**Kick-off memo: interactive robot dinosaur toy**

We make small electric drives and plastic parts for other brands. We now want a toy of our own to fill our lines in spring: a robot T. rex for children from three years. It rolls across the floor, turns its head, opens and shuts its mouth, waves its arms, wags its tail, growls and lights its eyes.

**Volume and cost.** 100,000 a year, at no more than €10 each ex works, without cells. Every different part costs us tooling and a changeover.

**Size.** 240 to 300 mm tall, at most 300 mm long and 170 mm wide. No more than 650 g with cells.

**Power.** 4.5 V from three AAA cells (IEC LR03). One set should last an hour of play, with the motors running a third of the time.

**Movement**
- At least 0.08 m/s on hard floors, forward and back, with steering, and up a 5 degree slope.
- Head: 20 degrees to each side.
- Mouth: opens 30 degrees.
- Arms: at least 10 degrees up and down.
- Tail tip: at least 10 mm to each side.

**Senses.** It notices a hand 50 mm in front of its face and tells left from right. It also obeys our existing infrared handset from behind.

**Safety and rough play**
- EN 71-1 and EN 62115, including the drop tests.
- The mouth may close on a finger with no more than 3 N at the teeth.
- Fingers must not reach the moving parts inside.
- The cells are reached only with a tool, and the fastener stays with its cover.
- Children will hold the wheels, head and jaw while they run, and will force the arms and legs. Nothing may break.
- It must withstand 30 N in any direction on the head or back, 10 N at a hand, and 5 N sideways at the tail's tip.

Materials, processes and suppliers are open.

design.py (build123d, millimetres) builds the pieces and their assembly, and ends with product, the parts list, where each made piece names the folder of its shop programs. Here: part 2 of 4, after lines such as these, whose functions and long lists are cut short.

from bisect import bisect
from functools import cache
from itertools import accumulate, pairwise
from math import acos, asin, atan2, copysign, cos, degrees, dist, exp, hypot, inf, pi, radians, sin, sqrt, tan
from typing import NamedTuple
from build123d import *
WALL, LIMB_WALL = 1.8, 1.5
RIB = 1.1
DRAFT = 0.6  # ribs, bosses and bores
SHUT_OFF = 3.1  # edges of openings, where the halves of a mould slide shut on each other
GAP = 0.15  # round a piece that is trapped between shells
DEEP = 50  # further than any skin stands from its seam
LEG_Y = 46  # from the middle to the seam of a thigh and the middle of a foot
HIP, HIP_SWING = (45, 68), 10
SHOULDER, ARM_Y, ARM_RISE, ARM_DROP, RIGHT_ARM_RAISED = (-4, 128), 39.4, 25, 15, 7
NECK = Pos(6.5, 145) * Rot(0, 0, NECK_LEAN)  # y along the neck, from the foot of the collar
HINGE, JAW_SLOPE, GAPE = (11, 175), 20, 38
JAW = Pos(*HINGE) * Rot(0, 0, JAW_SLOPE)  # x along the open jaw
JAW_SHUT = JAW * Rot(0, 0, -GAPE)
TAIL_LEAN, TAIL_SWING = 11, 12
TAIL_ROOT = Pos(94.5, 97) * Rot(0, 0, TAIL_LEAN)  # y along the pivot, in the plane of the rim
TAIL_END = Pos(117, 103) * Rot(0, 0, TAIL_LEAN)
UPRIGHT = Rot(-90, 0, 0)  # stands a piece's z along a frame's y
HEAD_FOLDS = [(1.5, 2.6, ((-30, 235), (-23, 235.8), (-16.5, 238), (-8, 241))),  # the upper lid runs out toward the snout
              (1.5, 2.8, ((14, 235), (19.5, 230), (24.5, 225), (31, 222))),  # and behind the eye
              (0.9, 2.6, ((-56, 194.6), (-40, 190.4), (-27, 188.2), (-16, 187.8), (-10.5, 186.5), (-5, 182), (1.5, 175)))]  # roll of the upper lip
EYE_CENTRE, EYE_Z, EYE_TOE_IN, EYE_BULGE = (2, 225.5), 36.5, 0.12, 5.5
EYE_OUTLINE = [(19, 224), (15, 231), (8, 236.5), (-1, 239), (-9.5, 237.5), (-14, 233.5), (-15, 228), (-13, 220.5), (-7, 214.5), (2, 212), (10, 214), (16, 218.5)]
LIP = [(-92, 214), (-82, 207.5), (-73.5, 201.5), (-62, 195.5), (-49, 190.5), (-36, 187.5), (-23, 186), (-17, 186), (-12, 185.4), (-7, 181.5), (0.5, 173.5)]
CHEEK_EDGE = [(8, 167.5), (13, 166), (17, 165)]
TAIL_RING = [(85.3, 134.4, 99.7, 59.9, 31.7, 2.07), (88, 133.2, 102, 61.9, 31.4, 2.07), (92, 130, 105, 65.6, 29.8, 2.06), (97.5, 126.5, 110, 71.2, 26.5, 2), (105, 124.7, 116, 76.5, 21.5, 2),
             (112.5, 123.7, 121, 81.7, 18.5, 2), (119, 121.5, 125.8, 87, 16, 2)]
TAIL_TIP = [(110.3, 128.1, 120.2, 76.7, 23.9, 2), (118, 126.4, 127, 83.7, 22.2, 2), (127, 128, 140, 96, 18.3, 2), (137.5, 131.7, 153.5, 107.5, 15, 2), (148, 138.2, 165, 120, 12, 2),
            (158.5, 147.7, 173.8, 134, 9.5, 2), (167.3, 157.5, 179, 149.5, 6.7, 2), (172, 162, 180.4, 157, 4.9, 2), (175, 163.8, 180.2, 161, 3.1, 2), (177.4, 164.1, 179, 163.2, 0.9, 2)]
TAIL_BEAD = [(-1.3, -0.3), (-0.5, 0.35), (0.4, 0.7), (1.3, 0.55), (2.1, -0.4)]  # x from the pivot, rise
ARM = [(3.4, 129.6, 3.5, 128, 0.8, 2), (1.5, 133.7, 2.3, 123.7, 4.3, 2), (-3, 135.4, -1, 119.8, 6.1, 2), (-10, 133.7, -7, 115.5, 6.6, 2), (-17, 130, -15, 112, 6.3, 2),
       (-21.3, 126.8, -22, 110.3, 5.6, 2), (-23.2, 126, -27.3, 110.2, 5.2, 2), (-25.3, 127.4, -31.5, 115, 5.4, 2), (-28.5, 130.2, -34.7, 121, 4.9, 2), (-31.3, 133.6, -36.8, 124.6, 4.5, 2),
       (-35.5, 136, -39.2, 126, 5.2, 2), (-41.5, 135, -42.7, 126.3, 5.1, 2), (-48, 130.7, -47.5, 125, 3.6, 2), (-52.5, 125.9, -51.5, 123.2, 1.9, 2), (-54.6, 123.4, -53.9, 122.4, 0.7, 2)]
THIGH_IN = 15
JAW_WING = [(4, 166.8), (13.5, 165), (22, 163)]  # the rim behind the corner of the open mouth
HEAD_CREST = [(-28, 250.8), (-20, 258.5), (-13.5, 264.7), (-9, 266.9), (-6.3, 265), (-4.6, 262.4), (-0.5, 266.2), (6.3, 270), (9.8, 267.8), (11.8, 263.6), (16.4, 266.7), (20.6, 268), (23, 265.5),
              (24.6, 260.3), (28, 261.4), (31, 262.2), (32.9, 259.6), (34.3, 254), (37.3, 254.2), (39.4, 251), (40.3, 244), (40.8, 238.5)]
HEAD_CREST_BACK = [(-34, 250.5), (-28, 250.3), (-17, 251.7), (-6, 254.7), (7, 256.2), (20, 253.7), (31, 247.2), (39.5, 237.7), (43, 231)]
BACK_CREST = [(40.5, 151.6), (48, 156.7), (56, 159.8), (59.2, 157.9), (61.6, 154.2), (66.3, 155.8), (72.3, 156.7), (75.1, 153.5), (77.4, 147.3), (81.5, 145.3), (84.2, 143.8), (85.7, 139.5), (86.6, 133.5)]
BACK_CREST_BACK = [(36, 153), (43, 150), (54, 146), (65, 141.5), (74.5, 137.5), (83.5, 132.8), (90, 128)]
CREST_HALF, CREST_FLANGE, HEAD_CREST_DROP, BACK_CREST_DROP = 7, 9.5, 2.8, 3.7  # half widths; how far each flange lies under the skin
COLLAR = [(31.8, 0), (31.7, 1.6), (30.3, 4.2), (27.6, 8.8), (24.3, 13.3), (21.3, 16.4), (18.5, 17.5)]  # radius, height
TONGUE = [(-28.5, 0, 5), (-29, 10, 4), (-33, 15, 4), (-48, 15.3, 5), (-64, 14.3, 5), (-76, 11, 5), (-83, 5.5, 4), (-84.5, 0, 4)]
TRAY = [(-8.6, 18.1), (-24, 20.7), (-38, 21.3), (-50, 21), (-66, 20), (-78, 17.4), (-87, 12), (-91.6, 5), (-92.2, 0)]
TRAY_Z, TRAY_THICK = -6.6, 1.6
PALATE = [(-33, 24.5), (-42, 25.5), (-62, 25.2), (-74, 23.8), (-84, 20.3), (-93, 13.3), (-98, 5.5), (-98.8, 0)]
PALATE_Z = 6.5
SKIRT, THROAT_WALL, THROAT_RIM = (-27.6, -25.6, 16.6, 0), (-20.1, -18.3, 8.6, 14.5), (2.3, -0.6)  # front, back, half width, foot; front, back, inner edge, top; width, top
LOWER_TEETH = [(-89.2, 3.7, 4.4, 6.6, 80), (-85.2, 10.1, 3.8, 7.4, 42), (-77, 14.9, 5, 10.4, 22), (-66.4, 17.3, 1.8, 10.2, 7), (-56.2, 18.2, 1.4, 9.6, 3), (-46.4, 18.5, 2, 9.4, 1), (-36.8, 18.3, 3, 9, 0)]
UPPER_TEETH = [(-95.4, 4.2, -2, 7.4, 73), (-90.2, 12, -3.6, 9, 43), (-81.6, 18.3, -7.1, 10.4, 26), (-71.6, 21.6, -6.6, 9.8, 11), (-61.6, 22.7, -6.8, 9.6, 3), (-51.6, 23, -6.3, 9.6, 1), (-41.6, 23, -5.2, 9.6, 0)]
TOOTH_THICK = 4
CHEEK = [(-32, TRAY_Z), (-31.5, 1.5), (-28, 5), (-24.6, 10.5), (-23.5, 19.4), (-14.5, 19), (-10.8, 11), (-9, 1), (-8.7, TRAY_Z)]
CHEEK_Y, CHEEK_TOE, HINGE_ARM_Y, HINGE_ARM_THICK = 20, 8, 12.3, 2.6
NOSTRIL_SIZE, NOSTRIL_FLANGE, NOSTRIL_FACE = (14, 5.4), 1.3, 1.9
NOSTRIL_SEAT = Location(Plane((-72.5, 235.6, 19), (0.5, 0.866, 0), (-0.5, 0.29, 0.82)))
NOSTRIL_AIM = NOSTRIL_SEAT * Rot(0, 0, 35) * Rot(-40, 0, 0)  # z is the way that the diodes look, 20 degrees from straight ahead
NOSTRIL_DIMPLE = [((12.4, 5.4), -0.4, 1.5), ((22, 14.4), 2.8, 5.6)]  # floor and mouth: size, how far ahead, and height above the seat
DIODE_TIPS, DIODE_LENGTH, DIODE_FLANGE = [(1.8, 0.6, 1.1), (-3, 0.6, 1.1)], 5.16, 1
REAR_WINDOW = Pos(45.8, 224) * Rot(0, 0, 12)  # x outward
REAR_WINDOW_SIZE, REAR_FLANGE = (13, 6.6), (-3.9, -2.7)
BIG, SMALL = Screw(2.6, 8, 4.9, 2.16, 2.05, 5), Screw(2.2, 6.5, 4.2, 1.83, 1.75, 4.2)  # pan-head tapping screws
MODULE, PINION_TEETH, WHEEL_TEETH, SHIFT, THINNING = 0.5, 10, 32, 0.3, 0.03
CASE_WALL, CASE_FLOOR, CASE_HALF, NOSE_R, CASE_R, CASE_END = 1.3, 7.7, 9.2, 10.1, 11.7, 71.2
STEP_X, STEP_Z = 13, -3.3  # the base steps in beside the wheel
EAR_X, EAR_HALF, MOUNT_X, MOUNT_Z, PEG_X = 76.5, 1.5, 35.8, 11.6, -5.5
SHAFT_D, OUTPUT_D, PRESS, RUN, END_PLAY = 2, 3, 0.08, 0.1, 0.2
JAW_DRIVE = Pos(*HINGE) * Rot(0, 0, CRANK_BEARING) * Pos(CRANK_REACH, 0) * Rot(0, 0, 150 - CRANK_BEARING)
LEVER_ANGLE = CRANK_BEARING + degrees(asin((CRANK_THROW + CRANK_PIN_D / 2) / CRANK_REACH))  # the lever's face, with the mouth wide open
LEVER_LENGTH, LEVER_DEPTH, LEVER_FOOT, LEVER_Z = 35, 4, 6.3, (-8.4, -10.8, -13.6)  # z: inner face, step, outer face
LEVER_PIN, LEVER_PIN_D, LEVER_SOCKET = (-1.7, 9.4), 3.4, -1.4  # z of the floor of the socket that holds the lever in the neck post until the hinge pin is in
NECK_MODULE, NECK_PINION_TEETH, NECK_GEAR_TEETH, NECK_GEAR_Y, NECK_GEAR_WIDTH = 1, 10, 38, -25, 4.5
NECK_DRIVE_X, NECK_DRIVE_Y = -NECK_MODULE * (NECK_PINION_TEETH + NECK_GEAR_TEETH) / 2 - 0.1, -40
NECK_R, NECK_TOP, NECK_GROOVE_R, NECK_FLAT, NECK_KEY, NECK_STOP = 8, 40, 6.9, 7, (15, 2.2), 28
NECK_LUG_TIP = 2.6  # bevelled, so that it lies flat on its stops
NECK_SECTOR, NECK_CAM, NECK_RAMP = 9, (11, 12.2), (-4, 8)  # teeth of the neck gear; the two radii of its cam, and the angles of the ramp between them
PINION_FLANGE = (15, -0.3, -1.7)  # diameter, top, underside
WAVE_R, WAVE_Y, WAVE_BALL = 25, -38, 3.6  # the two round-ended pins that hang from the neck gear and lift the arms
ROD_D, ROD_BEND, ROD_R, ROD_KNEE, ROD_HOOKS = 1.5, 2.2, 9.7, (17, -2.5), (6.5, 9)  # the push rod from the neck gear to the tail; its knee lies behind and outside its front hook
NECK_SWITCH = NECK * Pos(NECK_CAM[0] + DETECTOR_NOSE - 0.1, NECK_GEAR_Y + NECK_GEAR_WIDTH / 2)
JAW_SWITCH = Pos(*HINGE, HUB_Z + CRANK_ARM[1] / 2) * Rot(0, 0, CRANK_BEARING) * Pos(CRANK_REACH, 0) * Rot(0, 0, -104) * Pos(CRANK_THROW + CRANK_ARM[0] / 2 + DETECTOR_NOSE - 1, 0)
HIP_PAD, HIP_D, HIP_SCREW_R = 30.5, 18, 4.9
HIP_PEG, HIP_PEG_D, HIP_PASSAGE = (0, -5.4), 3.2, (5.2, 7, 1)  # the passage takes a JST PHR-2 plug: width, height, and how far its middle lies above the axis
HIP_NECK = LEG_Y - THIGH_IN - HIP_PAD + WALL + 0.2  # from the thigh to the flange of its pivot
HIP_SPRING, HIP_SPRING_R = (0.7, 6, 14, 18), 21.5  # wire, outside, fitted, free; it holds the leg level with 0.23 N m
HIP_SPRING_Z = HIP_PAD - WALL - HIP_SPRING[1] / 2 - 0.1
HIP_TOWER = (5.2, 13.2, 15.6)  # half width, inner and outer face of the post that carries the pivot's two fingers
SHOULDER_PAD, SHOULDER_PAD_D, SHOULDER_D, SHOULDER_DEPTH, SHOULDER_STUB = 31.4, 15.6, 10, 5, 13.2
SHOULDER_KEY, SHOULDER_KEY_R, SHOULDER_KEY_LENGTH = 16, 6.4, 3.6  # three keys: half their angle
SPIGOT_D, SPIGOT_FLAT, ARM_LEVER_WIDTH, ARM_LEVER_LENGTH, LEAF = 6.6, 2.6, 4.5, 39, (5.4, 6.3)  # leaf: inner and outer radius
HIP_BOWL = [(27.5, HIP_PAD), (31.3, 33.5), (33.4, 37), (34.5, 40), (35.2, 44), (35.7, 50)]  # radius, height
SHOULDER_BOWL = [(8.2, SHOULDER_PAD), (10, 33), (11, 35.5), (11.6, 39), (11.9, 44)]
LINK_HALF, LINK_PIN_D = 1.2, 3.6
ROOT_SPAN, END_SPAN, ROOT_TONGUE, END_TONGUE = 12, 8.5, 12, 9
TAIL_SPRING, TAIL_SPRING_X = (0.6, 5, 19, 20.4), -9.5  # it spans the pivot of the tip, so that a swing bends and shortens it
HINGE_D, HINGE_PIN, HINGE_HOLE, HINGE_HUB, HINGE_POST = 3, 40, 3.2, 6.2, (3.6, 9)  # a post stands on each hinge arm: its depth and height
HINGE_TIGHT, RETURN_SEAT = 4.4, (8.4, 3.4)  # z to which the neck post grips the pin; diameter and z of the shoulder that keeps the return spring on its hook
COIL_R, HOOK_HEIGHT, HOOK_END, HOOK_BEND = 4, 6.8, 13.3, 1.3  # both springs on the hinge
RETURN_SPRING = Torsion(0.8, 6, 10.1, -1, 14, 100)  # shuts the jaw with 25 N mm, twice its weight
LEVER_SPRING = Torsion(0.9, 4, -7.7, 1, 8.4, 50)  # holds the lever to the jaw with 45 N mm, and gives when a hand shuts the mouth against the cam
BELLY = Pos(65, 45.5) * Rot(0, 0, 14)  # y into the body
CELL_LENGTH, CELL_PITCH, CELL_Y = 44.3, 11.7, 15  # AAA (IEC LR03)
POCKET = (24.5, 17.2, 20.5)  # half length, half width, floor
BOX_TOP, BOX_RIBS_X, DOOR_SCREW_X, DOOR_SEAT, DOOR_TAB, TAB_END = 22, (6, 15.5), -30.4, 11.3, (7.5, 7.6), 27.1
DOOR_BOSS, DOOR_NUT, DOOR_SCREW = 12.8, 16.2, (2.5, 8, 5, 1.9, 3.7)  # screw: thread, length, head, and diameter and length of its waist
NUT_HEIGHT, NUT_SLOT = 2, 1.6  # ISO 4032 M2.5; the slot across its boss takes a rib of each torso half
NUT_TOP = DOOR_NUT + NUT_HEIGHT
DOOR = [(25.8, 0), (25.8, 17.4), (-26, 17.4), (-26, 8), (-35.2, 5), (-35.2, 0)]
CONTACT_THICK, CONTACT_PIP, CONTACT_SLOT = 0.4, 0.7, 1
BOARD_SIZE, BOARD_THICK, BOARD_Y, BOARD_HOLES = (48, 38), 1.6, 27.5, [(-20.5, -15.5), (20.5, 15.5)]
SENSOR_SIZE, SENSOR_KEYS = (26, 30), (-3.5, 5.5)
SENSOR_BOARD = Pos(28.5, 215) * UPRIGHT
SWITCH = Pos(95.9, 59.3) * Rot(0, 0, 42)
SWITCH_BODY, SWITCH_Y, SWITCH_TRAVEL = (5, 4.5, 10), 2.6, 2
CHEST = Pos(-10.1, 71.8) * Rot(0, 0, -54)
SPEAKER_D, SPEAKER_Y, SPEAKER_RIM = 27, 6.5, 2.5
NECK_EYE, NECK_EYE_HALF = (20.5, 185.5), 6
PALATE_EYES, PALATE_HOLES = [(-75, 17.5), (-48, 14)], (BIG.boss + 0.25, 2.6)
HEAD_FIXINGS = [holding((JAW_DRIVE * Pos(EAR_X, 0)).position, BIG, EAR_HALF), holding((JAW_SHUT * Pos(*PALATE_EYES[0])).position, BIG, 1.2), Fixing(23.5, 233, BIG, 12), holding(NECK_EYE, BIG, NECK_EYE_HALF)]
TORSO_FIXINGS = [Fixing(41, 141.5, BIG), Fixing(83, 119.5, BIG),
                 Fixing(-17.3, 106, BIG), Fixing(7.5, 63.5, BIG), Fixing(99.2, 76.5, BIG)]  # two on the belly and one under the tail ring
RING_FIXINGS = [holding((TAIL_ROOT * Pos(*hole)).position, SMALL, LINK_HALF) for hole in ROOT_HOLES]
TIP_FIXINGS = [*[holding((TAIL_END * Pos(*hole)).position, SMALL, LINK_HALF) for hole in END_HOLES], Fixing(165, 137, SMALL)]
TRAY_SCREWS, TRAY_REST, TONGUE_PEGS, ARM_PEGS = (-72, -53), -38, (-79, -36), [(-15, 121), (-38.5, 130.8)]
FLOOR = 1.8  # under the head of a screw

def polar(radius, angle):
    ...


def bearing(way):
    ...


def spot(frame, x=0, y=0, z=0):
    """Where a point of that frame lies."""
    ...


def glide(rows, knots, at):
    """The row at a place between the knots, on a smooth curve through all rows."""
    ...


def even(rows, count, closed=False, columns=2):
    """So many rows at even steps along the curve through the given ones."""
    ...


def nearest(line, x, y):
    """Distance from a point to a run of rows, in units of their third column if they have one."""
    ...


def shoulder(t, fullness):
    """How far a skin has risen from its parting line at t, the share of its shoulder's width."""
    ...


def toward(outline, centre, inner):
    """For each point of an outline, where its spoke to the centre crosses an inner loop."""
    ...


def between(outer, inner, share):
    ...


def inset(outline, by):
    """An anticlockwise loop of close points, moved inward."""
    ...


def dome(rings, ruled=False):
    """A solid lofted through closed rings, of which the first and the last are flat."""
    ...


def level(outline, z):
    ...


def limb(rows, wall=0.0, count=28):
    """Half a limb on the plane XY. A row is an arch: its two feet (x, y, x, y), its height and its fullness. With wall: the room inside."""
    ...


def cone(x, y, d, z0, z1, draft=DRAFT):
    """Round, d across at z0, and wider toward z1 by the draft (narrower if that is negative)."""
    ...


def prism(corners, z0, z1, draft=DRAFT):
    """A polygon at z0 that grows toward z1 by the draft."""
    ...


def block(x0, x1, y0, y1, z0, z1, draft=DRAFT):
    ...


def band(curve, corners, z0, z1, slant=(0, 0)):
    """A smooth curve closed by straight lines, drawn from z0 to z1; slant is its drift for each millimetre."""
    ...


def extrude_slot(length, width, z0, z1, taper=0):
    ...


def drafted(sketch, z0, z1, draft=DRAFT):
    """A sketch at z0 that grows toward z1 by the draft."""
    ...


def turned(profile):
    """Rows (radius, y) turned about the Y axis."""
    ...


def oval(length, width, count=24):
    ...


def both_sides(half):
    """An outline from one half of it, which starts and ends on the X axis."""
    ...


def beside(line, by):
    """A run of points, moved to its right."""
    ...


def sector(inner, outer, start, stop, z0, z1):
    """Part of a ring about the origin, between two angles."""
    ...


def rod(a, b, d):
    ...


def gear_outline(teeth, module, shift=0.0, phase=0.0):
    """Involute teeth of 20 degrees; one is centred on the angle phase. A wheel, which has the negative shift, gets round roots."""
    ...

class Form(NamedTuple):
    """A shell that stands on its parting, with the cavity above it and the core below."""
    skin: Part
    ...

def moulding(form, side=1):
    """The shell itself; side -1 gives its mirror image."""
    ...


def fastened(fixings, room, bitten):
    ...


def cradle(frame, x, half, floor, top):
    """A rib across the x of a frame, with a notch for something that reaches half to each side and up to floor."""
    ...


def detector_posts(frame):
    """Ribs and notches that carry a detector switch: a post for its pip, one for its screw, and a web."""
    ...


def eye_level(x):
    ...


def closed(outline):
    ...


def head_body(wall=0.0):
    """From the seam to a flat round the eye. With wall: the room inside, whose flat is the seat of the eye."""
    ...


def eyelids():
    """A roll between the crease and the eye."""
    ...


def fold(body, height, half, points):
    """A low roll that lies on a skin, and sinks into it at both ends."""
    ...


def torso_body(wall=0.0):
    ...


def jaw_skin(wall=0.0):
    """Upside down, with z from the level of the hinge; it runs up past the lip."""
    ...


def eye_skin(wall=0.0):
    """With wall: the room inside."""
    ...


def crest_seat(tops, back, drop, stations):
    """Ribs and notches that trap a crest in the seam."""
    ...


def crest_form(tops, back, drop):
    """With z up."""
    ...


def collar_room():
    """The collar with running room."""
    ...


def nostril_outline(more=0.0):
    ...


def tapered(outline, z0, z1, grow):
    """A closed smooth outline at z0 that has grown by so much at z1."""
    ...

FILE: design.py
def head_form(side):
    room = head_body(WALL)
    ribs, notches, windows = fastened(HEAD_FIXINGS, room, side > 0)
    # mouth, eye, nostril with its dimple and the flat seat of its insert, and the hole for the collar
    windows += [band([*LIP, *CHEEK_EDGE], [(34, 150), (-92, 150)], -1, DEEP, (0.016, 0.04)), tapered(inset(even(EYE_OUTLINE, 36, True), 0.15), 29, DEEP, 1.15),
                tapered(nostril_outline(-0.15), 13, DEEP, 2) + NOSTRIL_SEAT * dome([level([(x, y + ahead) for x, y in oval(*size)], z) for size, ahead, z in NOSTRIL_DIMPLE], True)]
    ribs.append(tapered(nostril_outline(2), 8, DEEP, 0.5).split(Plane(NOSTRIL_SEAT), Keep.TOP))
    notches.append(collar_room())
    # crest
    crest_ribs, crest_notches = crest_seat(HEAD_CREST, HEAD_CREST_BACK, HEAD_CREST_DROP, (-14, 18))
    # rear window: its opening, and a rib behind its flange
    length, height = REAR_WINDOW_SIZE
    notches.append(REAR_WINDOW * (Rot(0, 90, 0) * extrude_slot(length + 2 * GAP, height + 2 * GAP, REAR_FLANGE[1] - 0.3, 3) - block(2.9, 5, -5, 5, -8, DEEP, SHUT_OFF)))
    ribs.append(REAR_WINDOW * block(REAR_FLANGE[0] - 0.15 - RIB, REAR_FLANGE[0] - 0.15, -3, 3, length / 2 - 0.5, DEEP))
    # bearing of the hinge pin, and the web that ties it to the boss of the neck's eye
    arm, to_eye = HINGE_ARM_Y + HINGE_ARM_THICK / 2 + 0.5, Vector(*NECK_EYE) - Vector(*HINGE)
    ribs += [cone(*HINGE, HINGE_D + 2.6, arm, DEEP), Pos(*HINGE) * Rot(0, 0, bearing(to_eye)) * block(2, to_eye.length - 2, -RIB / 2, RIB / 2, arm + 0.5, DEEP)]
    notches.append(cone(*HINGE, HINGE_D + 0.1, arm, HINGE_PIN / 2 + 0.3, 0) + cone(*HINGE, HINGE_D + 0.1, arm + 0.4, arm, 45))
    # a push on the snout loads both bosses across that web; two more webs lead it into the back of the skull
    ribs += [Pos(*at) * Rot(0, 0, bearing(to_eye) - 90) * block(start, 30, -0.6, 0.6, z, DEEP, 0.52) for at, start, z in ((HINGE, 2, arm + 0.5), (NECK_EYE, 2, NECK_EYE_HALF + 1.5))]
    # outside the cheek, a rib shuts the corner of the mouth from the palate to the hinge
    roof = [(PALATE[0][0] + 0.5, PALATE_Z), (-8, PALATE_Z), (-1.5, 0.5), (-0.7, 1.3), (-7.6, PALATE_Z + RIB), (PALATE[0][0] + 0.5, PALATE_Z + RIB)]
    ribs.append(JAW_SHUT * prism(roof, CHEEK_Y + 1.3, DEEP))
    # cradle of the jaw drive, and slotted ribs for the sensor board
    ribs.append(cradle(JAW_DRIVE, 54, CASE_R, CASE_HALF, 3))
    board = spot(SENSOR_BOARD)
    for key in SENSOR_KEYS:
        x = board.X + key
        ribs.append(block(x - RIB / 2, x + RIB / 2, board.Y - 2.2, board.Y + BOARD_THICK + 2.2, SENSOR_SIZE[1] / 2 - 3.2, DEEP))
        notches.append(block(x - 2, x + 2, board.Y - 0.1, board.Y + BOARD_THICK + 0.1, SENSOR_SIZE[1] / 2 - 1.2, 10, 0))
    # the second peg of the upper teeth; on the left also the peg under the nose of the jaw drive, and the posts of its switch
    peg, nose = spot(JAW_SHUT, *PALATE_EYES[1]), spot(JAW_DRIVE, PEG_X)
    ribs.append(cone(peg.X, peg.Y, 4.2, 1.2, DEEP, 0.55))
    if side > 0:
        posts, pilots = detector_posts(JAW_SWITCH)
        ribs += [cone(peg.X, peg.Y, 2.4, 1.2, -1.1, 0), cone(nose.X, nose.Y, 4, CASE_HALF, DEEP, 0.55), cone(nose.X, nose.Y, 2.4, CASE_HALF, CASE_FLOOR + 0.2, 0), *posts]
        notches += pilots
    skin = head_body() + eyelids() + [fold(head_body(), *row) for row in HEAD_FOLDS]
    return Form(skin, room, ribs + crest_ribs, notches + crest_notches, windows)


def make_left_head():
    return moulding(head_form(1))


def make_right_head():
    return moulding(head_form(-1), -1)


def eye_form():
    slab = lambda outline, top, bottom: dome([[Vector(x, y, eye_level(x) + z) for x, y in outline] for z in (bottom, top)], True)
    flange = slab(inset(even(EYE_OUTLINE, 36, True), -1.7), -WALL, -WALL - 2)
    below = slab([(EYE_CENTRE[0] + x, EYE_CENTRE[1] + y) for x, y in oval(160, 160)], -WALL - 1.3, -80)
    socket = cone(*EYE_CENTRE, 5.2, EYE_Z - 5, DEEP)
    return Form(eye_skin() + flange, eye_skin(1.5), [socket], [cone(*EYE_CENTRE, 3.1, EYE_Z - 5, EYE_Z + 3.5, -DRAFT / 4)], parting=below)


def make_left_eye():
    return moulding(eye_form())


def make_right_eye():
    return moulding(eye_form(), -1)


def diode_places():
    """Emitter and phototransistor in the insert of the left nostril."""
    return [Pos(spot(NOSTRIL_AIM.inverse() * NOSTRIL_SEAT, *tip)) * Pos(0, 0, -DIODE_LENGTH) for tip in DIODE_TIPS]


def make_left_nostril():
    """Opaque, with z along its two open bores;"""
    length, width = NOSTRIL_SIZE
    seat = NOSTRIL_AIM.inverse() * NOSTRIL_SEAT
    face = dome([level(oval(length - 0.7, width + 0.9), 0), level([(x - 0.2, y) for x, y in oval(length - 2.4, width - 1.9)], NOSTRIL_FACE)], True)
    seats = [spot(place, 0, 0, DIODE_FLANGE) for place in diode_places()]
    with BuildPart() as insert:
        add([cone(p.X, p.Y, 5.2, p.Z, p.Z + 5) for p in seats])
        split(bisect_by=Plane(seat), keep=Keep.BOTTOM)
        with BuildSketch(Plane(seat)):
            Ellipse(length / 2 + 1.6, width / 2 + 2.2)
        extrude(amount=NOSTRIL_FLANGE / Plane(seat).z_dir.Z, dir=(0, 0, -1))
        add(seat * face)
        add([cone(p.X, p.Y, 3.1, p.Z, p.Z + 9, 0) + cone(p.X, p.Y, 4, p.Z, p.Z - 4, 0) for p in seats], mode=Mode.SUBTRACT)  # for 3 mm diodes
    return insert.part


def make_right_nostril():
    return make_left_nostril().mirror(Plane.XZ)


def make_rear_window():
    """With z outward and x across the head."""
    length, height = REAR_WINDOW_SIZE
    plug, inside = extrude_slot(length, height, REAR_FLANGE[1], 1, 1), extrude_slot(length - 2.6, height - 2.6, REAR_FLANGE[0], 1, 1)
    crown = lambda z: rod((0, -9, z - 24), (0, 9, z - 24), 48)
    with BuildPart() as window:
        add(extrude_slot(length + 3, height + 3, *REAR_FLANGE))
        add(plug & crown(0))
        add(inside & crown(-1.3), mode=Mode.SUBTRACT)
    return window.part


# ---------------------------------------------------------------- mouth: z is the jaw's own up

def tooth(x, y, root, tip, length, heading):
    rows = [(-0.05, 1), (0.3, 0.95), (0.55, 0.8), (0.75, 0.6), (0.9, 0.38), (1, 0.16)]
    place = Pos(x, y) * Rot(0, 0, heading)
    return dome([[spot(place, u * size, v * max(size, 0.28), root + (tip - root) * share) for u, v in oval(length, TOOTH_THICK, 12)] for share, size in rows])


def teeth_of(rows, root):
    return [tooth(x, way * y, root, tip, length, way * heading) for x, y, tip, length, heading in rows for way in (1, -1)]


def horseshoe(half):
    """A plate whose smooth edge runs from one rear corner round the front to the other."""
    points = level([*half, *[(x, -y) for x, y in half[-2::-1]]], 0)
    return Face(Wire([Edge.make_spline(points), Edge.make_line(points[-1], points[0])]))


def fin(profile, y, thick):
    """A drafted upright plate; its profile is in x and z, and thick is measured at its foot."""
    low, high = min(z for _, z in profile), max(z for _, z in profile)
    plate = Solid.extrude(Face(Wire.make_polygon([(x, y - thick, z) for x, z in profile])), (0, 2 * thick, 0))
    return plate & block(-150, 50, y - thick / 2, y + thick / 2, low, high + 1, -0.55)


def make_upper_teeth():
    teeth = teeth_of(UPPER_TEETH, PALATE_Z)
    top = PALATE_Z + TRAY_THICK
    with BuildPart() as palate:
        extrude(Pos(0, 0, PALATE_Z) * horseshoe(PALATE), TRAY_THICK, (0, 0, 1))
        add(teeth)
        front, back, half, foot = SKIRT
        add([block(PALATE[0][0], back, -half, half, PALATE_Z, top, 0), block(front, back, -half, half, PALATE_Z, foot, -1)])
        for (x, z), hole in zip(PALATE_EYES, PALATE_HOLES):  # eyes for a boss and a peg of the head
            add(fin([(x - 5.5, top), (x - 4.5, z + 2), (x - 2, z + 4.6), (x + 2, z + 4.6), (x + 4.5, z + 2), (x + 5.5, top)], 0, 2.4))
            add(rod((x, -3, z), (x, 3, z), hole), mode=Mode.SUBTRACT)
    return palate.part


def hinge_hole(way):
    """Through one hinge arm, with a lead-in for the pin."""
    face = HINGE_ARM_Y + HINGE_ARM_THICK / 2
    return turned([(r, way * y) for r, y in ((0, 9), (HINGE_HOLE / 2, 9), (HINGE_HOLE / 2, face - 0.5), (HINGE_HOLE / 2 + 0.6, face + 0.1), (HINGE_HOLE / 2 + 0.6, 60), (0, 60))])


def make_lower_teeth():
    teeth, top = teeth_of(LOWER_TEETH, TRAY_Z + TRAY_THICK), TRAY_Z + TRAY_THICK
    deep, high = HINGE_POST
    arm = [(-26, TRAY_Z), (-25.5, top + 0.5), (-2.2, 3.4), (0, 3.8), (0.05, high), (deep - 1, high), (deep, high - 1.2), (deep + 0.15, TRAY_Z)]
    gum = [(-55, TRAY_Z), (-54.5, top + 0.5), (-41, -0.8), (-28, -0.8), (-27.5, TRAY_Z)]  # it ties the cheek to the row of teeth
    front, back, inner, wall_top = THROAT_WALL
    with BuildSketch() as throat:
        with Locations((-8, 0)):
            RectangleRounded(36, 2 * HINGE_ARM_Y - HINGE_ARM_THICK - 0.4, 8)
    with BuildPart() as hump:  # round the neck, behind the tongue
        with BuildSketch() as plan:
            offset(throat.sketch, THROAT_RIM[0])
            add(throat.sketch, mode=Mode.SUBTRACT)
        extrude(Pos(0, 0, top) * plan.sketch, THROAT_RIM[1] - top, taper=1)
        fillet(hump.edges().group_by(Axis.Z)[-1], 0.9)
        split(bisect_by=Plane.YZ.offset(front + 0.6), keep=Keep.BOTTOM)
    with BuildPart() as tray:
        extrude(Pos(0, 0, TRAY_Z) * horseshoe(TRAY), TRAY_THICK, (0, 0, 1))
        with BuildSketch(Plane.XY.offset(TRAY_Z)):
            add(throat.sketch)
            with Locations([(x, 0) for x in TRAY_SCREWS]):
                Circle(SMALL.d / 2 + 0.1)
            with Locations([(x, 0) for x in TONGUE_PEGS]):
                Circle(1.65)
        extrude(amount=TRAY_THICK, mode=Mode.SUBTRACT)
        add(teeth)
        add([Pos(CHEEK[0][0], way * CHEEK_Y) * Rot(0, 0, -way * CHEEK_TOE) * Pos(-CHEEK[0][0], 0) * fin(CHEEK, 0, 2) for way in (1, -1)])
        add([hump.part, *[block(front, back, way * inner, way * (CHEEK_Y - 1.7), TRAY_Z, wall_top, -0.55) for way in (1, -1)]])
        add([fin(gum, way * (CHEEK_Y - 1.2), 3) for way in (1, -1)])
        add([fin(arm, way * HINGE_ARM_Y, HINGE_ARM_THICK) for way in (1, -1)])  # hinge arms with their posts
        add([hinge_hole(way) for way in (1, -1)], mode=Mode.SUBTRACT)
    return tray.part


def make_tongue():
    rim, outline = closed(both_sides(TONGUE)), even(both_sides(TONGUE), 44, True)
    centre = (-56, 0)
    crown = toward(outline, centre, [(centre[0] + x, y) for x, y in oval(2, 0.6)])
    top = lambda y: 4.6 - 1.3 * exp(-(y / 3) ** 2)  # the groove down its middle
    rings = [[Vector(x, y, top(y) * shoulder(nearest(rim, x, y), 2)) for x, y in between(outline, crown, 1 - cos(k * pi / 24))] for k in range(1, 12)]
    body = dome([level(outline, 0), *rings, level(crown, top(0))])
    with BuildPart() as tongue:
        add(body)
        add(tapered(inset(even(both_sides(TONGUE), 30, True), 2.2), 0, 2.1, -1), mode=Mode.SUBTRACT)  # hollow, over the heads of two screws
        add([cone(x, 0, 2.85, -2.2, 2.2) + cone(x, 0, 2.85, -2.2, -2.8, -25) for x in TONGUE_PEGS])
    return tongue.part


def jaw_form():
    """Upside down."""
    to_form = (JAW * Rot(90, 0, 0)).inverse()
    opened = JAW * JAW_SHUT.inverse()
    rim = [*[tuple(spot(opened, *p))[:2] for p in LIP], *JAW_WING]
    up, along = polar(60, JAW_SLOPE + 90), polar(40, JAW_SLOPE)
    ends = [Vector(*rim[-1]) + along, Vector(*rim[-1]) + along + up, Vector(*rim[0]) - along + up, Vector(*rim[0]) - along]
    above = to_form * band(rim, [tuple(p)[:2] for p in ends], -70, 70)
    posts = [cone(x, 0, SMALL.boss, -TRAY_Z, DEEP) for x in TRAY_SCREWS]
    rests = [block(x - RIB / 2, x + RIB / 2, -half, half, -TRAY_Z, DEEP) for x, half in (*zip(TRAY_SCREWS, (16, 16)), (TRAY_REST, 21))]
    pilots = [cone(x, 0, SMALL.pilot, -TRAY_Z, -TRAY_Z + 6, -DRAFT) for x in TRAY_SCREWS]
    throat = to_form * NECK * turned([(0, -2), (33, -2), (32.5, 2), (28.5, 9), (25.1, 13.8), (21.8, 17.2), (18.6, 18.3), (18, 40), (0, 40)])
    return Form(jaw_skin(), jaw_skin(WALL), posts + rests, pilots, [throat], above)


def make_lower_jaw():
    return moulding(jaw_form())


def make_jaw_lever():
    """It turns, greased, on the hinge pin. The cam pushes its blade; a spring rides on its sleeve and holds it against the right post of the jaw."""
    inner, step, outer = LEVER_Z
    end = LEVER_SOCKET - GAP
    along = polar(1, LEVER_ANGLE - JAW_SLOPE)
    tip, knee, high = along * LEVER_LENGTH, along * 12, HINGE_POST[1]
    blade = [(0, LEVER_FOOT), (0.03, high), (knee.X, knee.Y), (tip.X, tip.Y), (tip.X - 2.6, tip.Y), (-LEVER_DEPTH, knee.Y), (-LEVER_DEPTH, LEVER_FOOT)]
    with BuildPart() as lever:
        with BuildSketch(Plane.XY.offset(step)):
            Circle(HINGE_HUB / 2 + 1)
            Polygon((2, 2), (0.6, knee.Y - 0.5), (-LEVER_DEPTH, knee.Y - 0.5), (-LEVER_DEPTH, LEVER_FOOT), (-3, 0), align=None)
        extrude(amount=inner - step)
        add([prism(blade, step, outer, 0), cone(*LEVER_PIN, LEVER_PIN_D, -NECK_KEY[1] - 0.2, inner), cone(0, 0, HINGE_HUB, end, inner)])
        add([cone(0, 0, HINGE_D + RUN, step, end, 0.52), cone(0, 0, HINGE_D + RUN, end - 0.4, end, 45)], mode=Mode.SUBTRACT)
    return lever.part


def wire_path(spring):
    """In side view, from the hinge: the hook on a post of the jaw, where the wire enters and leaves the coil, the tip of the other leg, and the angle that it winds through."""
    wire, coils, z, way, leg, _ = spring
    tilted = lambda *p: Vector(*p).rotate(Axis.Z, JAW_SLOPE)
    if way > 0:
        hook, peg, peg_d = tilted(HINGE_POST[0] + wire / 2, HOOK_HEIGHT), tilted(*LEVER_PIN), LEVER_PIN_D
    else:
        hook, peg, peg_d = tilted(0.03 - wire / 2, HOOK_HEIGHT), Vector(*NECK_EYE) - Vector(*HINGE), BIG.boss + 2.5
    start = bearing(hook) + way * degrees(acos(COIL_R / hook.length))
    end = bearing(peg) - way * degrees(acos((COIL_R + (peg_d + wire) / 2) / peg.length))
    wound = 360 * coils + way * (end - start) % 360
    first, last = Vector(0, 0, z), Vector(0, 0, z + way * (wire + 0.08) * wound / 360)
    leaves = polar(COIL_R, end) + last
    return hook + first, polar(COIL_R, start) + first, leaves, leaves + polar(leg, end + way * 90), wound


def torsion_spring(spring):
    # its coils are drawn as one ring
    hook, enters, leaves, tip, _ = wire_path(spring)
    wire, along, out = spring.wire, (enters - hook).normalized(), Vector(0, 0, -spring.way)
    elbow = Edge.make_tangent_arc(hook + out * HOOK_BEND, -out, hook + along * HOOK_BEND)
    path = Wire([Edge.make_line(hook + out * (HOOK_END - abs(spring.z)), elbow @ 0), elbow, Edge.make_line(elbow @ 1, enters)])
    leg = Solid.sweep(Face(Wire.make_circle(wire / 2, Plane(path @ 0, z_dir=path % 0))), path)
    with BuildPart() as coil:
        with BuildSketch(Plane.XY.offset(min(enters.Z, leaves.Z) - wire / 2 - 0.02)):
            Circle(COIL_R + wire / 2 + 0.02)
            Circle(COIL_R - wire / 2 - 0.02, mode=Mode.SUBTRACT)
        extrude(amount=abs(leaves.Z - enters.Z) + wire + 0.04)
        add([leg, rod(leaves, tip, wire)])
    return coil.part


def make_return_spring():
    return torsion_spring(RETURN_SPRING)


def make_lever_spring():
    return torsion_spring(LEVER_SPRING)


# ---------------------------------------------------------------- neck

def collar_form():
    def bell(rows, top):
        side = Edge.make_spline([(r, 0, z) for r, z in rows])
        return Solid.revolve(Face(Wire([side, *Wire.make_polygon([side @ 1, (0, 0, top), (0, 0, 0), side @ 0], close=False).edges()])), 360, Axis.Z)

    top = COLLAR[-1][1]
    inside = [(COLLAR[0][0] - LIMB_WALL, 0), *beside(COLLAR, -LIMB_WALL)[1:-1], (COLLAR[-1][0] - 0.3, top - WALL)]
    bore = [cone(0, 0, 2 * (NECK_R + 0.1), top, 7, DRAFT), block(5, NECK_KEY[0] + 0.3, -NECK_KEY[1] - 0.1, NECK_KEY[1] + 0.1, top, 7)]
    return Form(bell(COLLAR, top), bell(inside, top - WALL), [cone(0, 0, 2 * (NECK_R + 1.6), 8, DEEP)], bore)


def make_collar():
    return moulding(collar_form())


def make_neck_post():
    """A tube for the head's wires, with a fin that carries the hinge pin and one boss of the head."""
    hinge, eye = (spot(NECK.inverse(), *p) for p in (HINGE, NECK_EYE))
    foot, seat = NECK_GEAR_Y, NECK_GEAR_Y + NECK_GEAR_WIDTH
    hub = HINGE_ARM_Y - HINGE_ARM_THICK / 2 - 0.2
    reach, half = NECK_KEY
    tube = turned([(0, foot), (NECK_R - 0.3, foot), (NECK_R, foot + 0.6), (NECK_R, -2.95), (NECK_GROOVE_R, -2.75), (NECK_GROOVE_R, -0.25), (NECK_R, -0.05), (NECK_R, NECK_TOP), (0, NECK_TOP)])
    lug = [(7, half), (reach - NECK_LUG_TIP, half), (reach, half - NECK_LUG_TIP * tan(radians(NECK_STOP)))]
    with BuildPart() as post:
        add(tube)
        add([block(-9, 9, foot - 1, seat, way * NECK_FLAT, way * 10, 0) for way in (1, -1)], mode=Mode.SUBTRACT)  # flats for the neck gear
        with BuildSketch():  # the fin; its foot is the key of the collar
            Polygon((7, 13), (reach, 13), (reach, 19), (hinge.X + 4, hinge.Y - 2), (eye.X, eye.Y - 3), (eye.X, eye.Y + 3), (7, NECK_TOP - 1), align=None)
        extrude(amount=half, both=True)
        add(UPRIGHT * prism([*lug, *[(x, -z) for x, z in lug[::-1]]], -15, -6, 0))  # it meets the stops
        add([cone(eye.X, eye.Y, BIG.boss + 2.5, way * NECK_EYE_HALF, 0) for way in (1, -1)])
        add([cone(eye.X, eye.Y, BIG.boss + 0.25, 0, way * NECK_EYE_HALF) for way in (1, -1)], mode=Mode.SUBTRACT)
        add([cone(hinge.X, hinge.Y, HINGE_HUB, hub, 0), cone(hinge.X, hinge.Y, *RETURN_SEAT, 0)])  # on the left, for the return spring
        add([cone(hinge.X, hinge.Y, HINGE_HUB + 0.4, LEVER_SOCKET, -half), cone(hinge.X, hinge.Y, HINGE_D - PRESS, LEVER_SOCKET, HINGE_TIGHT, 0),
             cone(hinge.X, hinge.Y, HINGE_D + RUN, HINGE_TIGHT, hub), cone(hinge.X, hinge.Y, HINGE_D + 0.2, hub - 0.3, hub, 45)], mode=Mode.SUBTRACT)
        add(neck_bore(), mode=Mode.SUBTRACT)
    return post.part


def neck_bore():
    return UPRIGHT * cone(0, 0, 10, NECK_GEAR_Y, NECK_TOP, 0.55)


def make_neck_gear():
    """A toothed sector in front, a cam for the neck's switch behind, and an outrigger to each side with a pin that lifts an arm; y runs to the right."""
    spread, tip = 180 * NECK_SECTOR / NECK_GEAR_TEETH, WAVE_Y - NECK_GEAR_Y
    low, high = NECK_CAM
    with BuildPart() as gear:
        with BuildSketch():
            add(gear_outline(NECK_GEAR_TEETH, NECK_MODULE, -SHIFT))
            Polygon((0, 0), polar(30, 180 - spread), polar(30, 180 + spread), align=None, mode=Mode.INTERSECT)
            Circle(low)
            with BuildLine():
                ThreePointArc(*[polar(high, a) for a in (NECK_RAMP[1], 45, 85)])
                Polyline(polar(high, 85), (0, 0), polar(low, NECK_RAMP[0]), polar(high, NECK_RAMP[1]))
            make_face()
            Rectangle(3.8, 2 * WAVE_R)
            with Locations((0, WAVE_R), (0, -WAVE_R), (0, ROD_R)):
                Circle(2.6)
        extrude(amount=NECK_GEAR_WIDTH)
        add([cone(0, way * WAVE_R, WAVE_BALL, tip, 0, 1) + Pos(0, way * WAVE_R, tip) * Solid.make_sphere(WAVE_BALL / 2) for way in (1, -1)])
        with BuildSketch():
            Circle(NECK_R - PRESS / 2)
            Rectangle(20, 2 * NECK_FLAT - PRESS, mode=Mode.INTERSECT)
        extrude(amount=NECK_GEAR_WIDTH, mode=Mode.SUBTRACT)
        add([sector(NECK_R + 2, 15.5, 188 - spread, 172 + spread, *zs) for zs in ((0, 1.4), (NECK_GEAR_WIDTH - 1.4, NECK_GEAR_WIDTH))], mode=Mode.SUBTRACT)
        with Locations((0, ROD_R, NECK_GEAR_WIDTH)):
            CounterSinkHole(ROD_D / 2 + 0.12, ROD_D / 2 + 1, counter_sink_angle=70)
    return gear.part


def make_neck_pinion():
    """Its flange lies under the neck gear and keeps that on its post."""
    _, top, underside = PINION_FLANGE
    with BuildPart() as pinion:
        extrude(Pos(0, 0, top) * gear_outline(NECK_PINION_TEETH, NECK_MODULE, SHIFT, 180 / NECK_PINION_TEETH), NECK_GEAR_WIDTH - 2 * top, (0, 0, 1))
        add([cone(0, 0, *PINION_FLANGE, 0), cone(0, 0, 6.4, underside, underside - 2.9, 0)])
        Hole((OUTPUT_D - PRESS) / 2)
    return pinion.part


def coil_spring(wire, outside, fitted, _free):
    # drawn as a tube of the fitted length
    with BuildPart() as spring:
        with BuildSketch():
            Circle(outside / 2)
            Circle(outside / 2 - wire, mode=Mode.SUBTRACT)
        extrude(amount=fitted)
    return spring.part


def make_hip_spring():
    return coil_spring(*HIP_SPRING)


# ---------------------------------------------------------------- torso

def socketed(body, centre, pad_d, bowl, less=0.0):
    """A flat for a limb to turn on: a pad where the body is lower, a bowl where it is higher."""
    rows = beside(bowl, less)
    side = Edge.make_spline([(r, 0, z) for r, z in [(rows[0][0], bowl[0][1] - less), *rows[1:]]])
    recess = Solid.revolve(Face(Wire([side, *Wire.make_polygon([side @ 1, (0, 0, rows[-1][1]), (0, 0, bowl[0][1] - less), side @ 0], close=False).edges()])), 360, Axis.Z)
    return body + cone(*centre, pad_d - 2 * less, bowl[0][1] - less, 12, 15) - Pos(*centre) * Rot(0, 0, -90) * recess


def pivot_seat(frame, span, tongue, top=None):
    """Ribs and notches for the two pins of a tail link; webs tie them to the rib whose edge stops its tongue. With top, that rib ends there."""
    edge = tongue * sin(radians(TAIL_SWING)) + LINK_HALF * cos(radians(TAIL_SWING))
    ribs = [frame * block(-3.6, 3.6, way * (span + 0.35), way * (span + 1.9), 0, DEEP) for way in (1, -1)]
    ribs.append(frame * block(-tongue - 1, -tongue + 1.2, -span - 1, top or span + 1, edge, DEEP))
    ribs += [frame * block(-tongue, -3, way * (span + 0.6), way * (span + 0.6 + RIB), edge + 0.5, DEEP) for way in ((-1,) if top else (1, -1))]
    return ribs, [frame * rod((0, -span - 4, 0), (0, span + 4, 0), LINK_PIN_D + 0.3)]


def keyed(d, radius, start, stop):
    """A shoulder's peg or bore with its three keys or slots, each between two angles."""
    with BuildSketch() as plan:
        Circle(radius)
        for k in range(3):
            Polygon((0, 0), polar(20, 90 + 120 * k + stop), polar(20, 210 + 120 * k + start), align=None, mode=Mode.SUBTRACT)
        Circle(d / 2)
    return plan.sketch


def hip_window(way):
    """The outline of one side of the channel for a hip's spring, about the hip; the pivot's fingers pass between the two sides."""
    _, outside, fitted, _ = HIP_SPRING
    end, side = fitted / 2 + 0.03, HIP_SPRING_R + way * (outside / 2 + 0.2)
    slot = hypot(end, HIP_SPRING_R) + way * 1.15
    half = [(end + 1.4, side + way * 1.2), (end + 1.4, sqrt(slot ** 2 - (end + 1.4) ** 2)), (end, sqrt(slot ** 2 - end ** 2)), (end, side)]
    return [*half, *[(-x, y) for x, y in half[::-1]]]


def end_cut(frame, x, way, draft=1):
    """Takes off what lies beyond x, with draft."""
    return frame * block(x, x + way * 12, -45, 45, -1, DEEP, draft)

def torso_form(side):
    deck = lambda y: NECK * block(-45, 45, y, 20, 0, DEEP)
    skin = socketed(socketed(torso_body(), HIP, 31, HIP_BOWL), SHOULDER, SHOULDER_PAD_D, SHOULDER_BOWL) - deck(-0.4)
    room = socketed(socketed(torso_body(WALL), HIP, 31, HIP_BOWL, WALL), SHOULDER, SHOULDER_PAD_D - 0.6, SHOULDER_BOWL, WALL) - deck(-2.5)
    ribs, notches, windows = fastened(TORSO_FIXINGS, room, side > 0)
    # hip: bearing, the channel of its spring, and stops
    inner = HIP_PAD - WALL
    windows.append(cone(*HIP, HIP_D + 0.3, inner, DEEP))
    ribs += [Pos(*HIP) * prism(hip_window(way), inner - HIP_SPRING[1] - 0.1, inner + 1, 0.52) for way in (1, -1)]
    half, near, far = HIP_TOWER
    ribs += [Pos(*HIP) * Rot(0, 0, -way * HIP_SWING) * block(way * (half + 0.06), way * (half + 7), near - 0.6, far - 0.6, inner - 4, inner + 1) for way in (1, -1)]
    # shoulder: bearing, with slots whose ends stop the arm's keys
    boss = SHOULDER_PAD - SHOULDER_DEPTH
    ribs.append(cone(*SHOULDER, SHOULDER_PAD_D + 0.4, boss, DEEP))
    slots = keyed(SHOULDER_D + 0.3, SHOULDER_KEY_R + 0.15, -SHOULDER_KEY - ARM_RISE, SHOULDER_KEY + ARM_DROP)
    windows.append(cone(*SHOULDER, SHOULDER_D + 0.25, boss, boss + 2, 0) + Pos(*SHOULDER) * drafted(slots, SHOULDER_PAD - SHOULDER_KEY_LENGTH - 0.2, SHOULDER_PAD + 1))
    # neck: two bearings, the stop, the cradle of its drive and, on the left, the posts of its switch
    stop = (NECK_KEY[0] - NECK_LUG_TIP) * sin(radians(NECK_STOP)) + NECK_KEY[1] * cos(radians(NECK_STOP))
    ribs += [NECK * block(-9, 13, -18.2, -16.8, 0, DEEP, 0.52), NECK * block(10.6, 12.1, -17.5, -1.5, stop, DEEP)]
    notches += [NECK * (rod((0, -4, 0), (0, 1, 0), 2 * NECK_GROOVE_R + 0.3) - block(-9, 9, 0.9, 3, -8, DEEP, SHUT_OFF)), NECK * rod((0, -20, 0), (0, -15, 0), 2 * NECK_R + 0.3)]
    drive = NECK * Pos(NECK_DRIVE_X, NECK_DRIVE_Y)
    ribs += [cradle(drive * Pos(0, -(CASE_HALF + STEP_Z) / 2), -0.8, (CASE_HALF - STEP_Z) / 2, NOSE_R, 3), cradle(drive, 40, CASE_HALF, CASE_R, 3),
             drive * block(-NOSE_R - 6, -NOSE_R - 0.1, -5.5, -5.5 + RIB, 0, DEEP), drive * block(CASE_END + 0.2, CASE_END + 5, 5.4, 5.4 + RIB, 6, DEEP)]
    if side > 0:
        posts, pilots = detector_posts(NECK_SWITCH)
        ribs, notches = ribs + posts, notches + pilots
    # tail: open end and pivot; on the right the push rod passes over the stop
    windows.append(end_cut(TAIL_ROOT, 5.2, 1, SHUT_OFF))
    tail_ribs, tail_notches = pivot_seat(TAIL_ROOT, ROOT_SPAN, ROOT_TONGUE, None if side > 0 else -6.5)
    ribs, notches = ribs + tail_ribs, notches + tail_notches
    # battery box, its door and the switch
    notches.append(BELLY * door_prism(0, -3, 14.5))
    half = POCKET[1] + WALL
    ribs += [BELLY * (block(x - RIB / 2, x + RIB / 2, 9, BOX_TOP + 3, half - 3.5, DEEP) - block(x - 2, x + 2, 5, BOX_TOP + GAP, half + GAP, 10)) for x in BOX_RIBS_X]
    ribs.append(BELLY * block(DOOR_SCREW_X - RIB / 2, DOOR_SCREW_X + RIB / 2, NUT_TOP + GAP, BOX_TOP + 5, DOOR_SCREW[0] / 2 + 0.25, DEEP))  # holds the box down and the nut in its pocket
    wide, high, long = SWITCH_BODY
    ribs += [SWITCH * block(x - 0.55, x + 0.55, 0.5, SWITCH_Y + high + 1.3, long / 2 - 1.3, DEEP) for x in (-wide / 2 - 0.5, wide / 2 + 0.5)]
    ribs.append(SWITCH * block(-wide / 2, wide / 2, SWITCH_Y + high - 0.8, SWITCH_Y + high + 1.3, long / 2 - 1.3, DEEP))
    notches += [SWITCH * block(-wide / 2 - 0.1, wide / 2 + 0.1, SWITCH_Y - 0.1, SWITCH_Y + high + 0.1, long / 2 + 0.1, 0), SWITCH * block(-1.4, 1.4, -2, SWITCH_Y, 1.5 + SWITCH_TRAVEL / 2, 0)]
    # speaker: two slotted ribs, and slots in the chest
    for x in (-10, 10):
        ribs.append(CHEST * block(x - RIB / 2, x + RIB / 2, 0, SPEAKER_Y + SPEAKER_RIM + 2.5, 5, DEEP))
        notches.append(CHEST * block(x - 1.5, x + 1.5, SPEAKER_Y - 0.1, SPEAKER_Y + SPEAKER_RIM + 0.1, sqrt((SPEAKER_D / 2 + 0.1) ** 2 - (10 - RIB / 2 - 0.1) ** 2), 0))
    notches += [CHEST * block(x - 0.55, x + 0.55, -2, 5, 10 - abs(x) / 2, 0, SHUT_OFF) for x in (-6, -2, 2, 6)]
    crest_ribs, crest_notches = crest_seat(BACK_CREST, BACK_CREST_BACK, BACK_CREST_DROP, (53, 74))
    return Form(skin, room, ribs + crest_ribs, notches + crest_notches, windows)


def make_left_torso():
    return moulding(torso_form(1))


def make_right_torso():
    return moulding(torso_form(-1), -1)


def back_crest_form():
    return crest_form(BACK_CREST, BACK_CREST_BACK, BACK_CREST_DROP)


def make_back_crest():
    return moulding(back_crest_form())


def door_prism(less, y0, y1):
    """The outline of the battery door, standing along y."""
    with BuildPart() as door:
        with BuildSketch(Plane.XY.offset(y0)) as plan:
            Polygon(*[(x - copysign(less + tan(radians(SHUT_OFF)) * abs(y), x), y and y - copysign(less, y)) for x, y in both_sides(DOOR)], align=None)
            fillet(plan.vertices(), 1.5)
        extrude(amount=y1 - y0)
    return UPRIGHT * door.part


@cache
def belly(wall):
    """Both halves of the torso round the battery box, with z into the body."""
    half = (BELLY * UPRIGHT).inverse() * torso_body(wall) & block(-48, 38, -30, 0, -10, 30, 0)
    return half + half.mirror(Plane.XZ)


def make_battery_door():
    plan, inside, outside = UPRIGHT.inverse() * door_prism(0.2, -3, 25), belly(WALL), belly(0.0)
    tab_y, tab_z = DOOR_TAB
    cell = CELL_Y - 5.4
    bars = [block(x - RIB / 2, x + RIB / 2, -13.5, 13.5, cell, -2) for x in (-12, 12)]  # they keep the cells in
    roots = [block(23, 26, way * tab_y - 2, way * tab_y + 2, tab_z + 1.3, 0) for way in (1, -1)]
    thread, _, head, *_ = DOOR_SCREW
    cup = cone(DOOR_SCREW_X, 0, head + 2.4, DOOR_BOSS, 3, 1)
    with BuildPart() as door:
        add(outside & plan)
        add(inside.cut(*bars, *roots, cup), mode=Mode.SUBTRACT)
        add([block(24, TAB_END, way * tab_y - 1.8, way * tab_y + 1.8, tab_z, tab_z + 1.3, 0) for way in (1, -1)])
        add([cone(DOOR_SCREW_X, 0, head + 0.3, DOOR_SEAT, 0, 1), cone(DOOR_SCREW_X, 0, thread + 0.2, DOOR_SEAT, DOOR_SEAT + 3, 0)], mode=Mode.SUBTRACT)
    return door.part


def nut_slot():
    """Across the boss of the door's nut, down to the nut's top."""
    return block(DOOR_SCREW_X - NUT_SLOT / 2, DOOR_SCREW_X + NUT_SLOT / 2, -5, 5, NUT_TOP, BOX_TOP, SHUT_OFF)


def make_battery_box():
    """With z into the body; it holds three AAA cells (IEC LR03), and carries the main board on its back."""
    length, width, floor = POCKET
    skin = belly(WALL + 0.35)
    tab_y, tab_z = DOOR_TAB
    with BuildPart() as box:
        add(block(-length - WALL, length + WALL, -width - WALL, width + WALL, BOX_TOP, 0, -DRAFT))
        for way in (1, -1):  # guides on either side of a rib of the torso
            add([block(BOX_RIBS_X[0] + x - 0.7, BOX_RIBS_X[0] + x + 0.7, way * width, way * (width + WALL + 2), BOX_TOP, 14, -DRAFT) for x in (-1.5, 1.5)])
        add(skin, mode=Mode.INTERSECT)
        add([cone(DOOR_SCREW_X, 0, 8, BOX_TOP, DOOR_BOSS, -DRAFT), block(DOOR_SCREW_X + 1.5, -length - 1, -2.6, 2.6, BOX_TOP, DOOR_BOSS + 1, -DRAFT)])
        add(block(-length, length, -width, width, floor, -1), mode=Mode.SUBTRACT)
        add([block(-length + CONTACT_SLOT, length - CONTACT_SLOT, y - RIB / 2, y + RIB / 2, CELL_Y, floor) for y in (-CELL_PITCH / 2, CELL_PITCH / 2)])
        add([block(length - 2, length + 4, way * tab_y - 2.4, way * tab_y + 2.4, tab_z + 2.9, 0) for way in (1, -1)], mode=Mode.SUBTRACT)
        add([cone(x, y, SMALL.boss, BOARD_Y, BOX_TOP) for x, y in BOARD_HOLES])
        add([cone(x, y, SMALL.pilot, BOARD_Y, BOX_TOP, -DRAFT) for x, y in BOARD_HOLES], mode=Mode.SUBTRACT)
        nut = [tuple(polar(4.92 / sqrt(3), 30 + 60 * k) + Vector(DOOR_SCREW_X, 0))[:2] for k in range(6)]  # an M2.5 nut, ISO 4032, is tight at its floor
        add([prism(nut, DOOR_NUT, BOX_TOP), cone(DOOR_SCREW_X, 0, DOOR_SCREW[0] + 0.3, DOOR_BOSS, DOOR_NUT, 0), cone(DOOR_SCREW_X, 0, 5, DOOR_BOSS, DOOR_BOSS + 0.9, 0)], mode=Mode.SUBTRACT)
        add(nut_slot(), mode=Mode.SUBTRACT)
        add([block(way * (length - 1.1), way * length, -way * CELL_PITCH - 1.6, -way * CELL_PITCH + 1.6, floor - 0.1, BOX_TOP, 0) for way in (1, -1)], mode=Mode.SUBTRACT)  # solder tags
    return box.part


def hip_passage(z0, z1, draft):
    width, height, above = HIP_PASSAGE
    with BuildSketch() as plan:
        with Locations((0, above)):
            RectangleRounded(width, height, 0.8)
    return drafted(plan.sketch, z0, z1, draft)


def hip_lid():
    """Height of the lid over a hip's spring, from the thigh."""
    return LEG_Y - THIGH_IN - HIP_SPRING_Z + HIP_SPRING[1] / 2 + 0.3


def inside_tower(z):
    """All that lies between a pivot's axis and its tower, above that height."""
    return block(-40, 40, -40, HIP_TOWER[1] + (z - HIP_NECK - WALL) * tan(radians(SHUT_OFF)), z, 30, SHUT_OFF)


def make_hip_pivot():
    """It passes through the torso's wall and is pegged and screwed to the thigh. A tower carries a lid, whose two fingers take the spring between them; z runs inward from the thigh."""
    half, _, far = HIP_TOWER
    end, lid = HIP_SPRING[2] / 2, hip_lid()
    reach = hypot(end, HIP_SPRING_R)
    finger = [(x, sqrt((reach + by) ** 2 - x ** 2)) for x, by in ((end, -0.9), (end + 2.4, -0.9), (end + 2.4, 0.9), (end, 0.9))]
    with BuildPart() as pivot:
        add(block(-half - 0.06, half + 0.06, 11, far, lid, HIP_NECK, -DRAFT))
        add(prism([(half + 0.06, 12), (half + 0.06, far), (end + 2.6, far + 3), (end + 2.6, HIP_SPRING_R + 1.6), (-end - 2.6, HIP_SPRING_R + 1.6), (-end - 2.6, far + 3), (-half - 0.06, far), (-half - 0.06, 12)],
                  lid, lid + 1.6, 0))
        add([prism([(way * x, y) for x, y in finger], lid, HIP_NECK + 0.3, -DRAFT) for way in (1, -1)])
        add(inside_tower(HIP_NECK + WALL), mode=Mode.SUBTRACT)
        add([cone(0, 0, HIP_D - 0.6, 0, 0.3, 45), cone(0, 0, HIP_D, 0.3, HIP_NECK, 0), cone(0, 0, 25, HIP_NECK, HIP_NECK + WALL, 0)])
        add([cone(0, 0, HIP_D - 3.4, FLOOR, HIP_NECK + WALL, 1), hip_passage(0, FLOOR, 0)], mode=Mode.SUBTRACT)
        with BuildSketch():
            with Locations((HIP_SCREW_R, 0), (-HIP_SCREW_R, 0)):
                Circle(SMALL.d / 2 + 0.1)
            with Locations(HIP_PEG):
                Circle(HIP_PEG_D / 2 + 0.1)
        extrude(amount=FLOOR, mode=Mode.SUBTRACT)
    return pivot.part


# ---------------------------------------------------------------- arms

def arm_lever_angle():
    """In side view, with the head straight: the leaf of an arm's lever lies against the front of its pin."""
    to_pin = spot(NECK, 0, WAVE_Y) - Vector(*SHOULDER)
    return bearing(to_pin) + 90 + degrees(asin((LEAF[0] - WAVE_BALL / 2) / to_pin.length))


def spigot(more=0.0):
    """The end of an arm's peg, with its flat."""
    with BuildSketch() as plan:
        Circle(SPIGOT_D / 2 + more)
        with Locations((-SPIGOT_FLAT - more, 0)):
            Rectangle(4, 8, align=(Align.MAX, Align.CENTER), mode=Mode.SUBTRACT)
    return plan.sketch


def arm_form(outer, raised=0):
    """An arm that is raised at rest has its keys and its flat turned back by as much."""
    skin, room = limb(ARM, count=48), limb(ARM[1:-2], 1.6, 40)
    ribs = [cone(x, y, 3.8, 0, DEEP) for x, y in ARM_PEGS]
    if outer:
        return Form(skin, room, ribs + [cone(x, y, 1.7, 0, -1.8, 0) for x, y in ARM_PEGS])
    pad, axis = ARM_Y - SHOULDER_PAD, Pos(*SHOULDER) * Rot(0, 0, raised)
    shoulder_end = pad + SHOULDER_DEPTH + END_PLAY
    end = shoulder_end + ARM_LEVER_WIDTH
    peg = [cone(0, 0, SHOULDER_STUB, pad, 1.5, 1), drafted(keyed(SHOULDER_D, SHOULDER_KEY_R, -SHOULDER_KEY, SHOULDER_KEY), pad, pad + SHOULDER_KEY_LENGTH, -0.55),
           cone(0, 0, SHOULDER_D - 0.08, pad, shoulder_end, -0.55), Rot(0, 0, arm_lever_angle()) * drafted(spigot(), shoulder_end, end, -0.55)]
    notches = [cone(*SHOULDER, SHOULDER_STUB - 4.4, pad - 2, 0), *[cone(x, y, 1.85, 0, 2.2, 0) for x, y in ARM_PEGS]]
    return Form(skin.fuse(*[axis * step for step in peg]), room, ribs, notches, [cone(*SHOULDER, BIG.pilot, end, pad - 2, -0.55)])


def make_left_outer_arm():
    return moulding(arm_form(True))


def make_left_inner_arm():
    return moulding(arm_form(False), -1)


def make_right_outer_arm():
    return moulding(arm_form(True), -1)


def make_right_inner_arm():
    return moulding(arm_form(False, RIGHT_ARM_RAISED))


def make_arm_lever():
    """The arm's weight lays its leaf against a pin of the neck gear. The leaf runs half round the hub, so that it gives when a hand forces the arm down."""
    inner, outer = LEAF
    with BuildPart() as lever:
        with BuildSketch():
            Circle(outer)
            with Locations((-outer, 0)):
                Rectangle(outer - inner, ARM_LEVER_LENGTH, align=(Align.MIN, Align.MAX))
            add(spigot(0.05), mode=Mode.SUBTRACT)
            with Locations((-inner, 0)):
                Rectangle(0.9, outer, align=(Align.MIN, Align.MAX), mode=Mode.SUBTRACT)
            SlotArc(Edge.make_circle(inner - 0.45, start_angle=30, end_angle=180), 0.9, mode=Mode.SUBTRACT)
        extrude(amount=ARM_LEVER_WIDTH / 2, both=True)
    return lever.part


# ---------------------------------------------------------------- tail

def beaded(rows, frame, count):
    """A section of the tail, with a bead round its front rim."""
    knots, arches = [spot(frame.inverse(), *row[:2]).X for row in rows], []
    for x, rise in TAIL_BEAD:
        row = glide(rows, knots, x)
        out = (Vector(*row[:2]) - Vector(*row[2:4])).normalized() * rise
        arches.append((row[0] + out.X, row[1] + out.Y, row[2] - out.X, row[3] - out.Y, row[4] + rise, row[5]))
    return limb(rows, count=count) + limb(arches, count=8)


def ring_form(side):
    room = limb(TAIL_RING, LIMB_WALL, 14)
    ribs, notches, windows = fastened(RING_FIXINGS, room, side > 0)
    seat_ribs, seat_notches = pivot_seat(TAIL_END, END_SPAN, END_TONGUE)
    ribs += [*seat_ribs, TAIL_END * block(TAIL_SPRING_X - 1.3, TAIL_SPRING_X + 1.6, -3.9, 3.9, 0, DEEP, 0.52)]  # the seat of the tip's spring
    notches += [*seat_notches, TAIL_END * rod((TAIL_SPRING_X, 0, 0), (TAIL_SPRING_X + 3, 0, 0), TAIL_SPRING[1] + 0.4)]
    return Form(beaded(TAIL_RING, TAIL_ROOT, 14), room, ribs, notches, [*windows, end_cut(TAIL_ROOT, -0.6, -1), end_cut(TAIL_END, 4.6, 1)])


def make_left_tail_ring():
    return moulding(ring_form(1))


def make_right_tail_ring():
    return moulding(ring_form(-1), -1)


def tip_form(side):
    room = limb(TAIL_TIP[:-2], LIMB_WALL, 30)
    ribs, notches, windows = fastened(TIP_FIXINGS, room, side > 0)
    return Form(beaded(TAIL_TIP, TAIL_END, 40), room, ribs, notches, [*windows, end_cut(TAIL_END, -0.6, -1)])


def make_left_tail_tip():
    return moulding(tip_form(1))


def make_right_tail_tip():
    return moulding(tip_form(-1), -1)


def tail_link(outline, holes, span):
    """A flat link that one section of the tail holds by its bosses; its two pins turn in the section before it."""
    with BuildPart() as link:
        with BuildSketch():
            Polygon(*outline, align=None)
            with Locations(*holes):
                Circle(SMALL.boss / 2 + 1.8)
                Circle(SMALL.boss / 2 + 0.1, mode=Mode.SUBTRACT)
        extrude(amount=LINK_HALF, both=True)
        add([rod((0, way * (span - 2), 0), (0, way * (span + 3), 0), LINK_PIN_D) for way in (1, -1)])
    return link.part
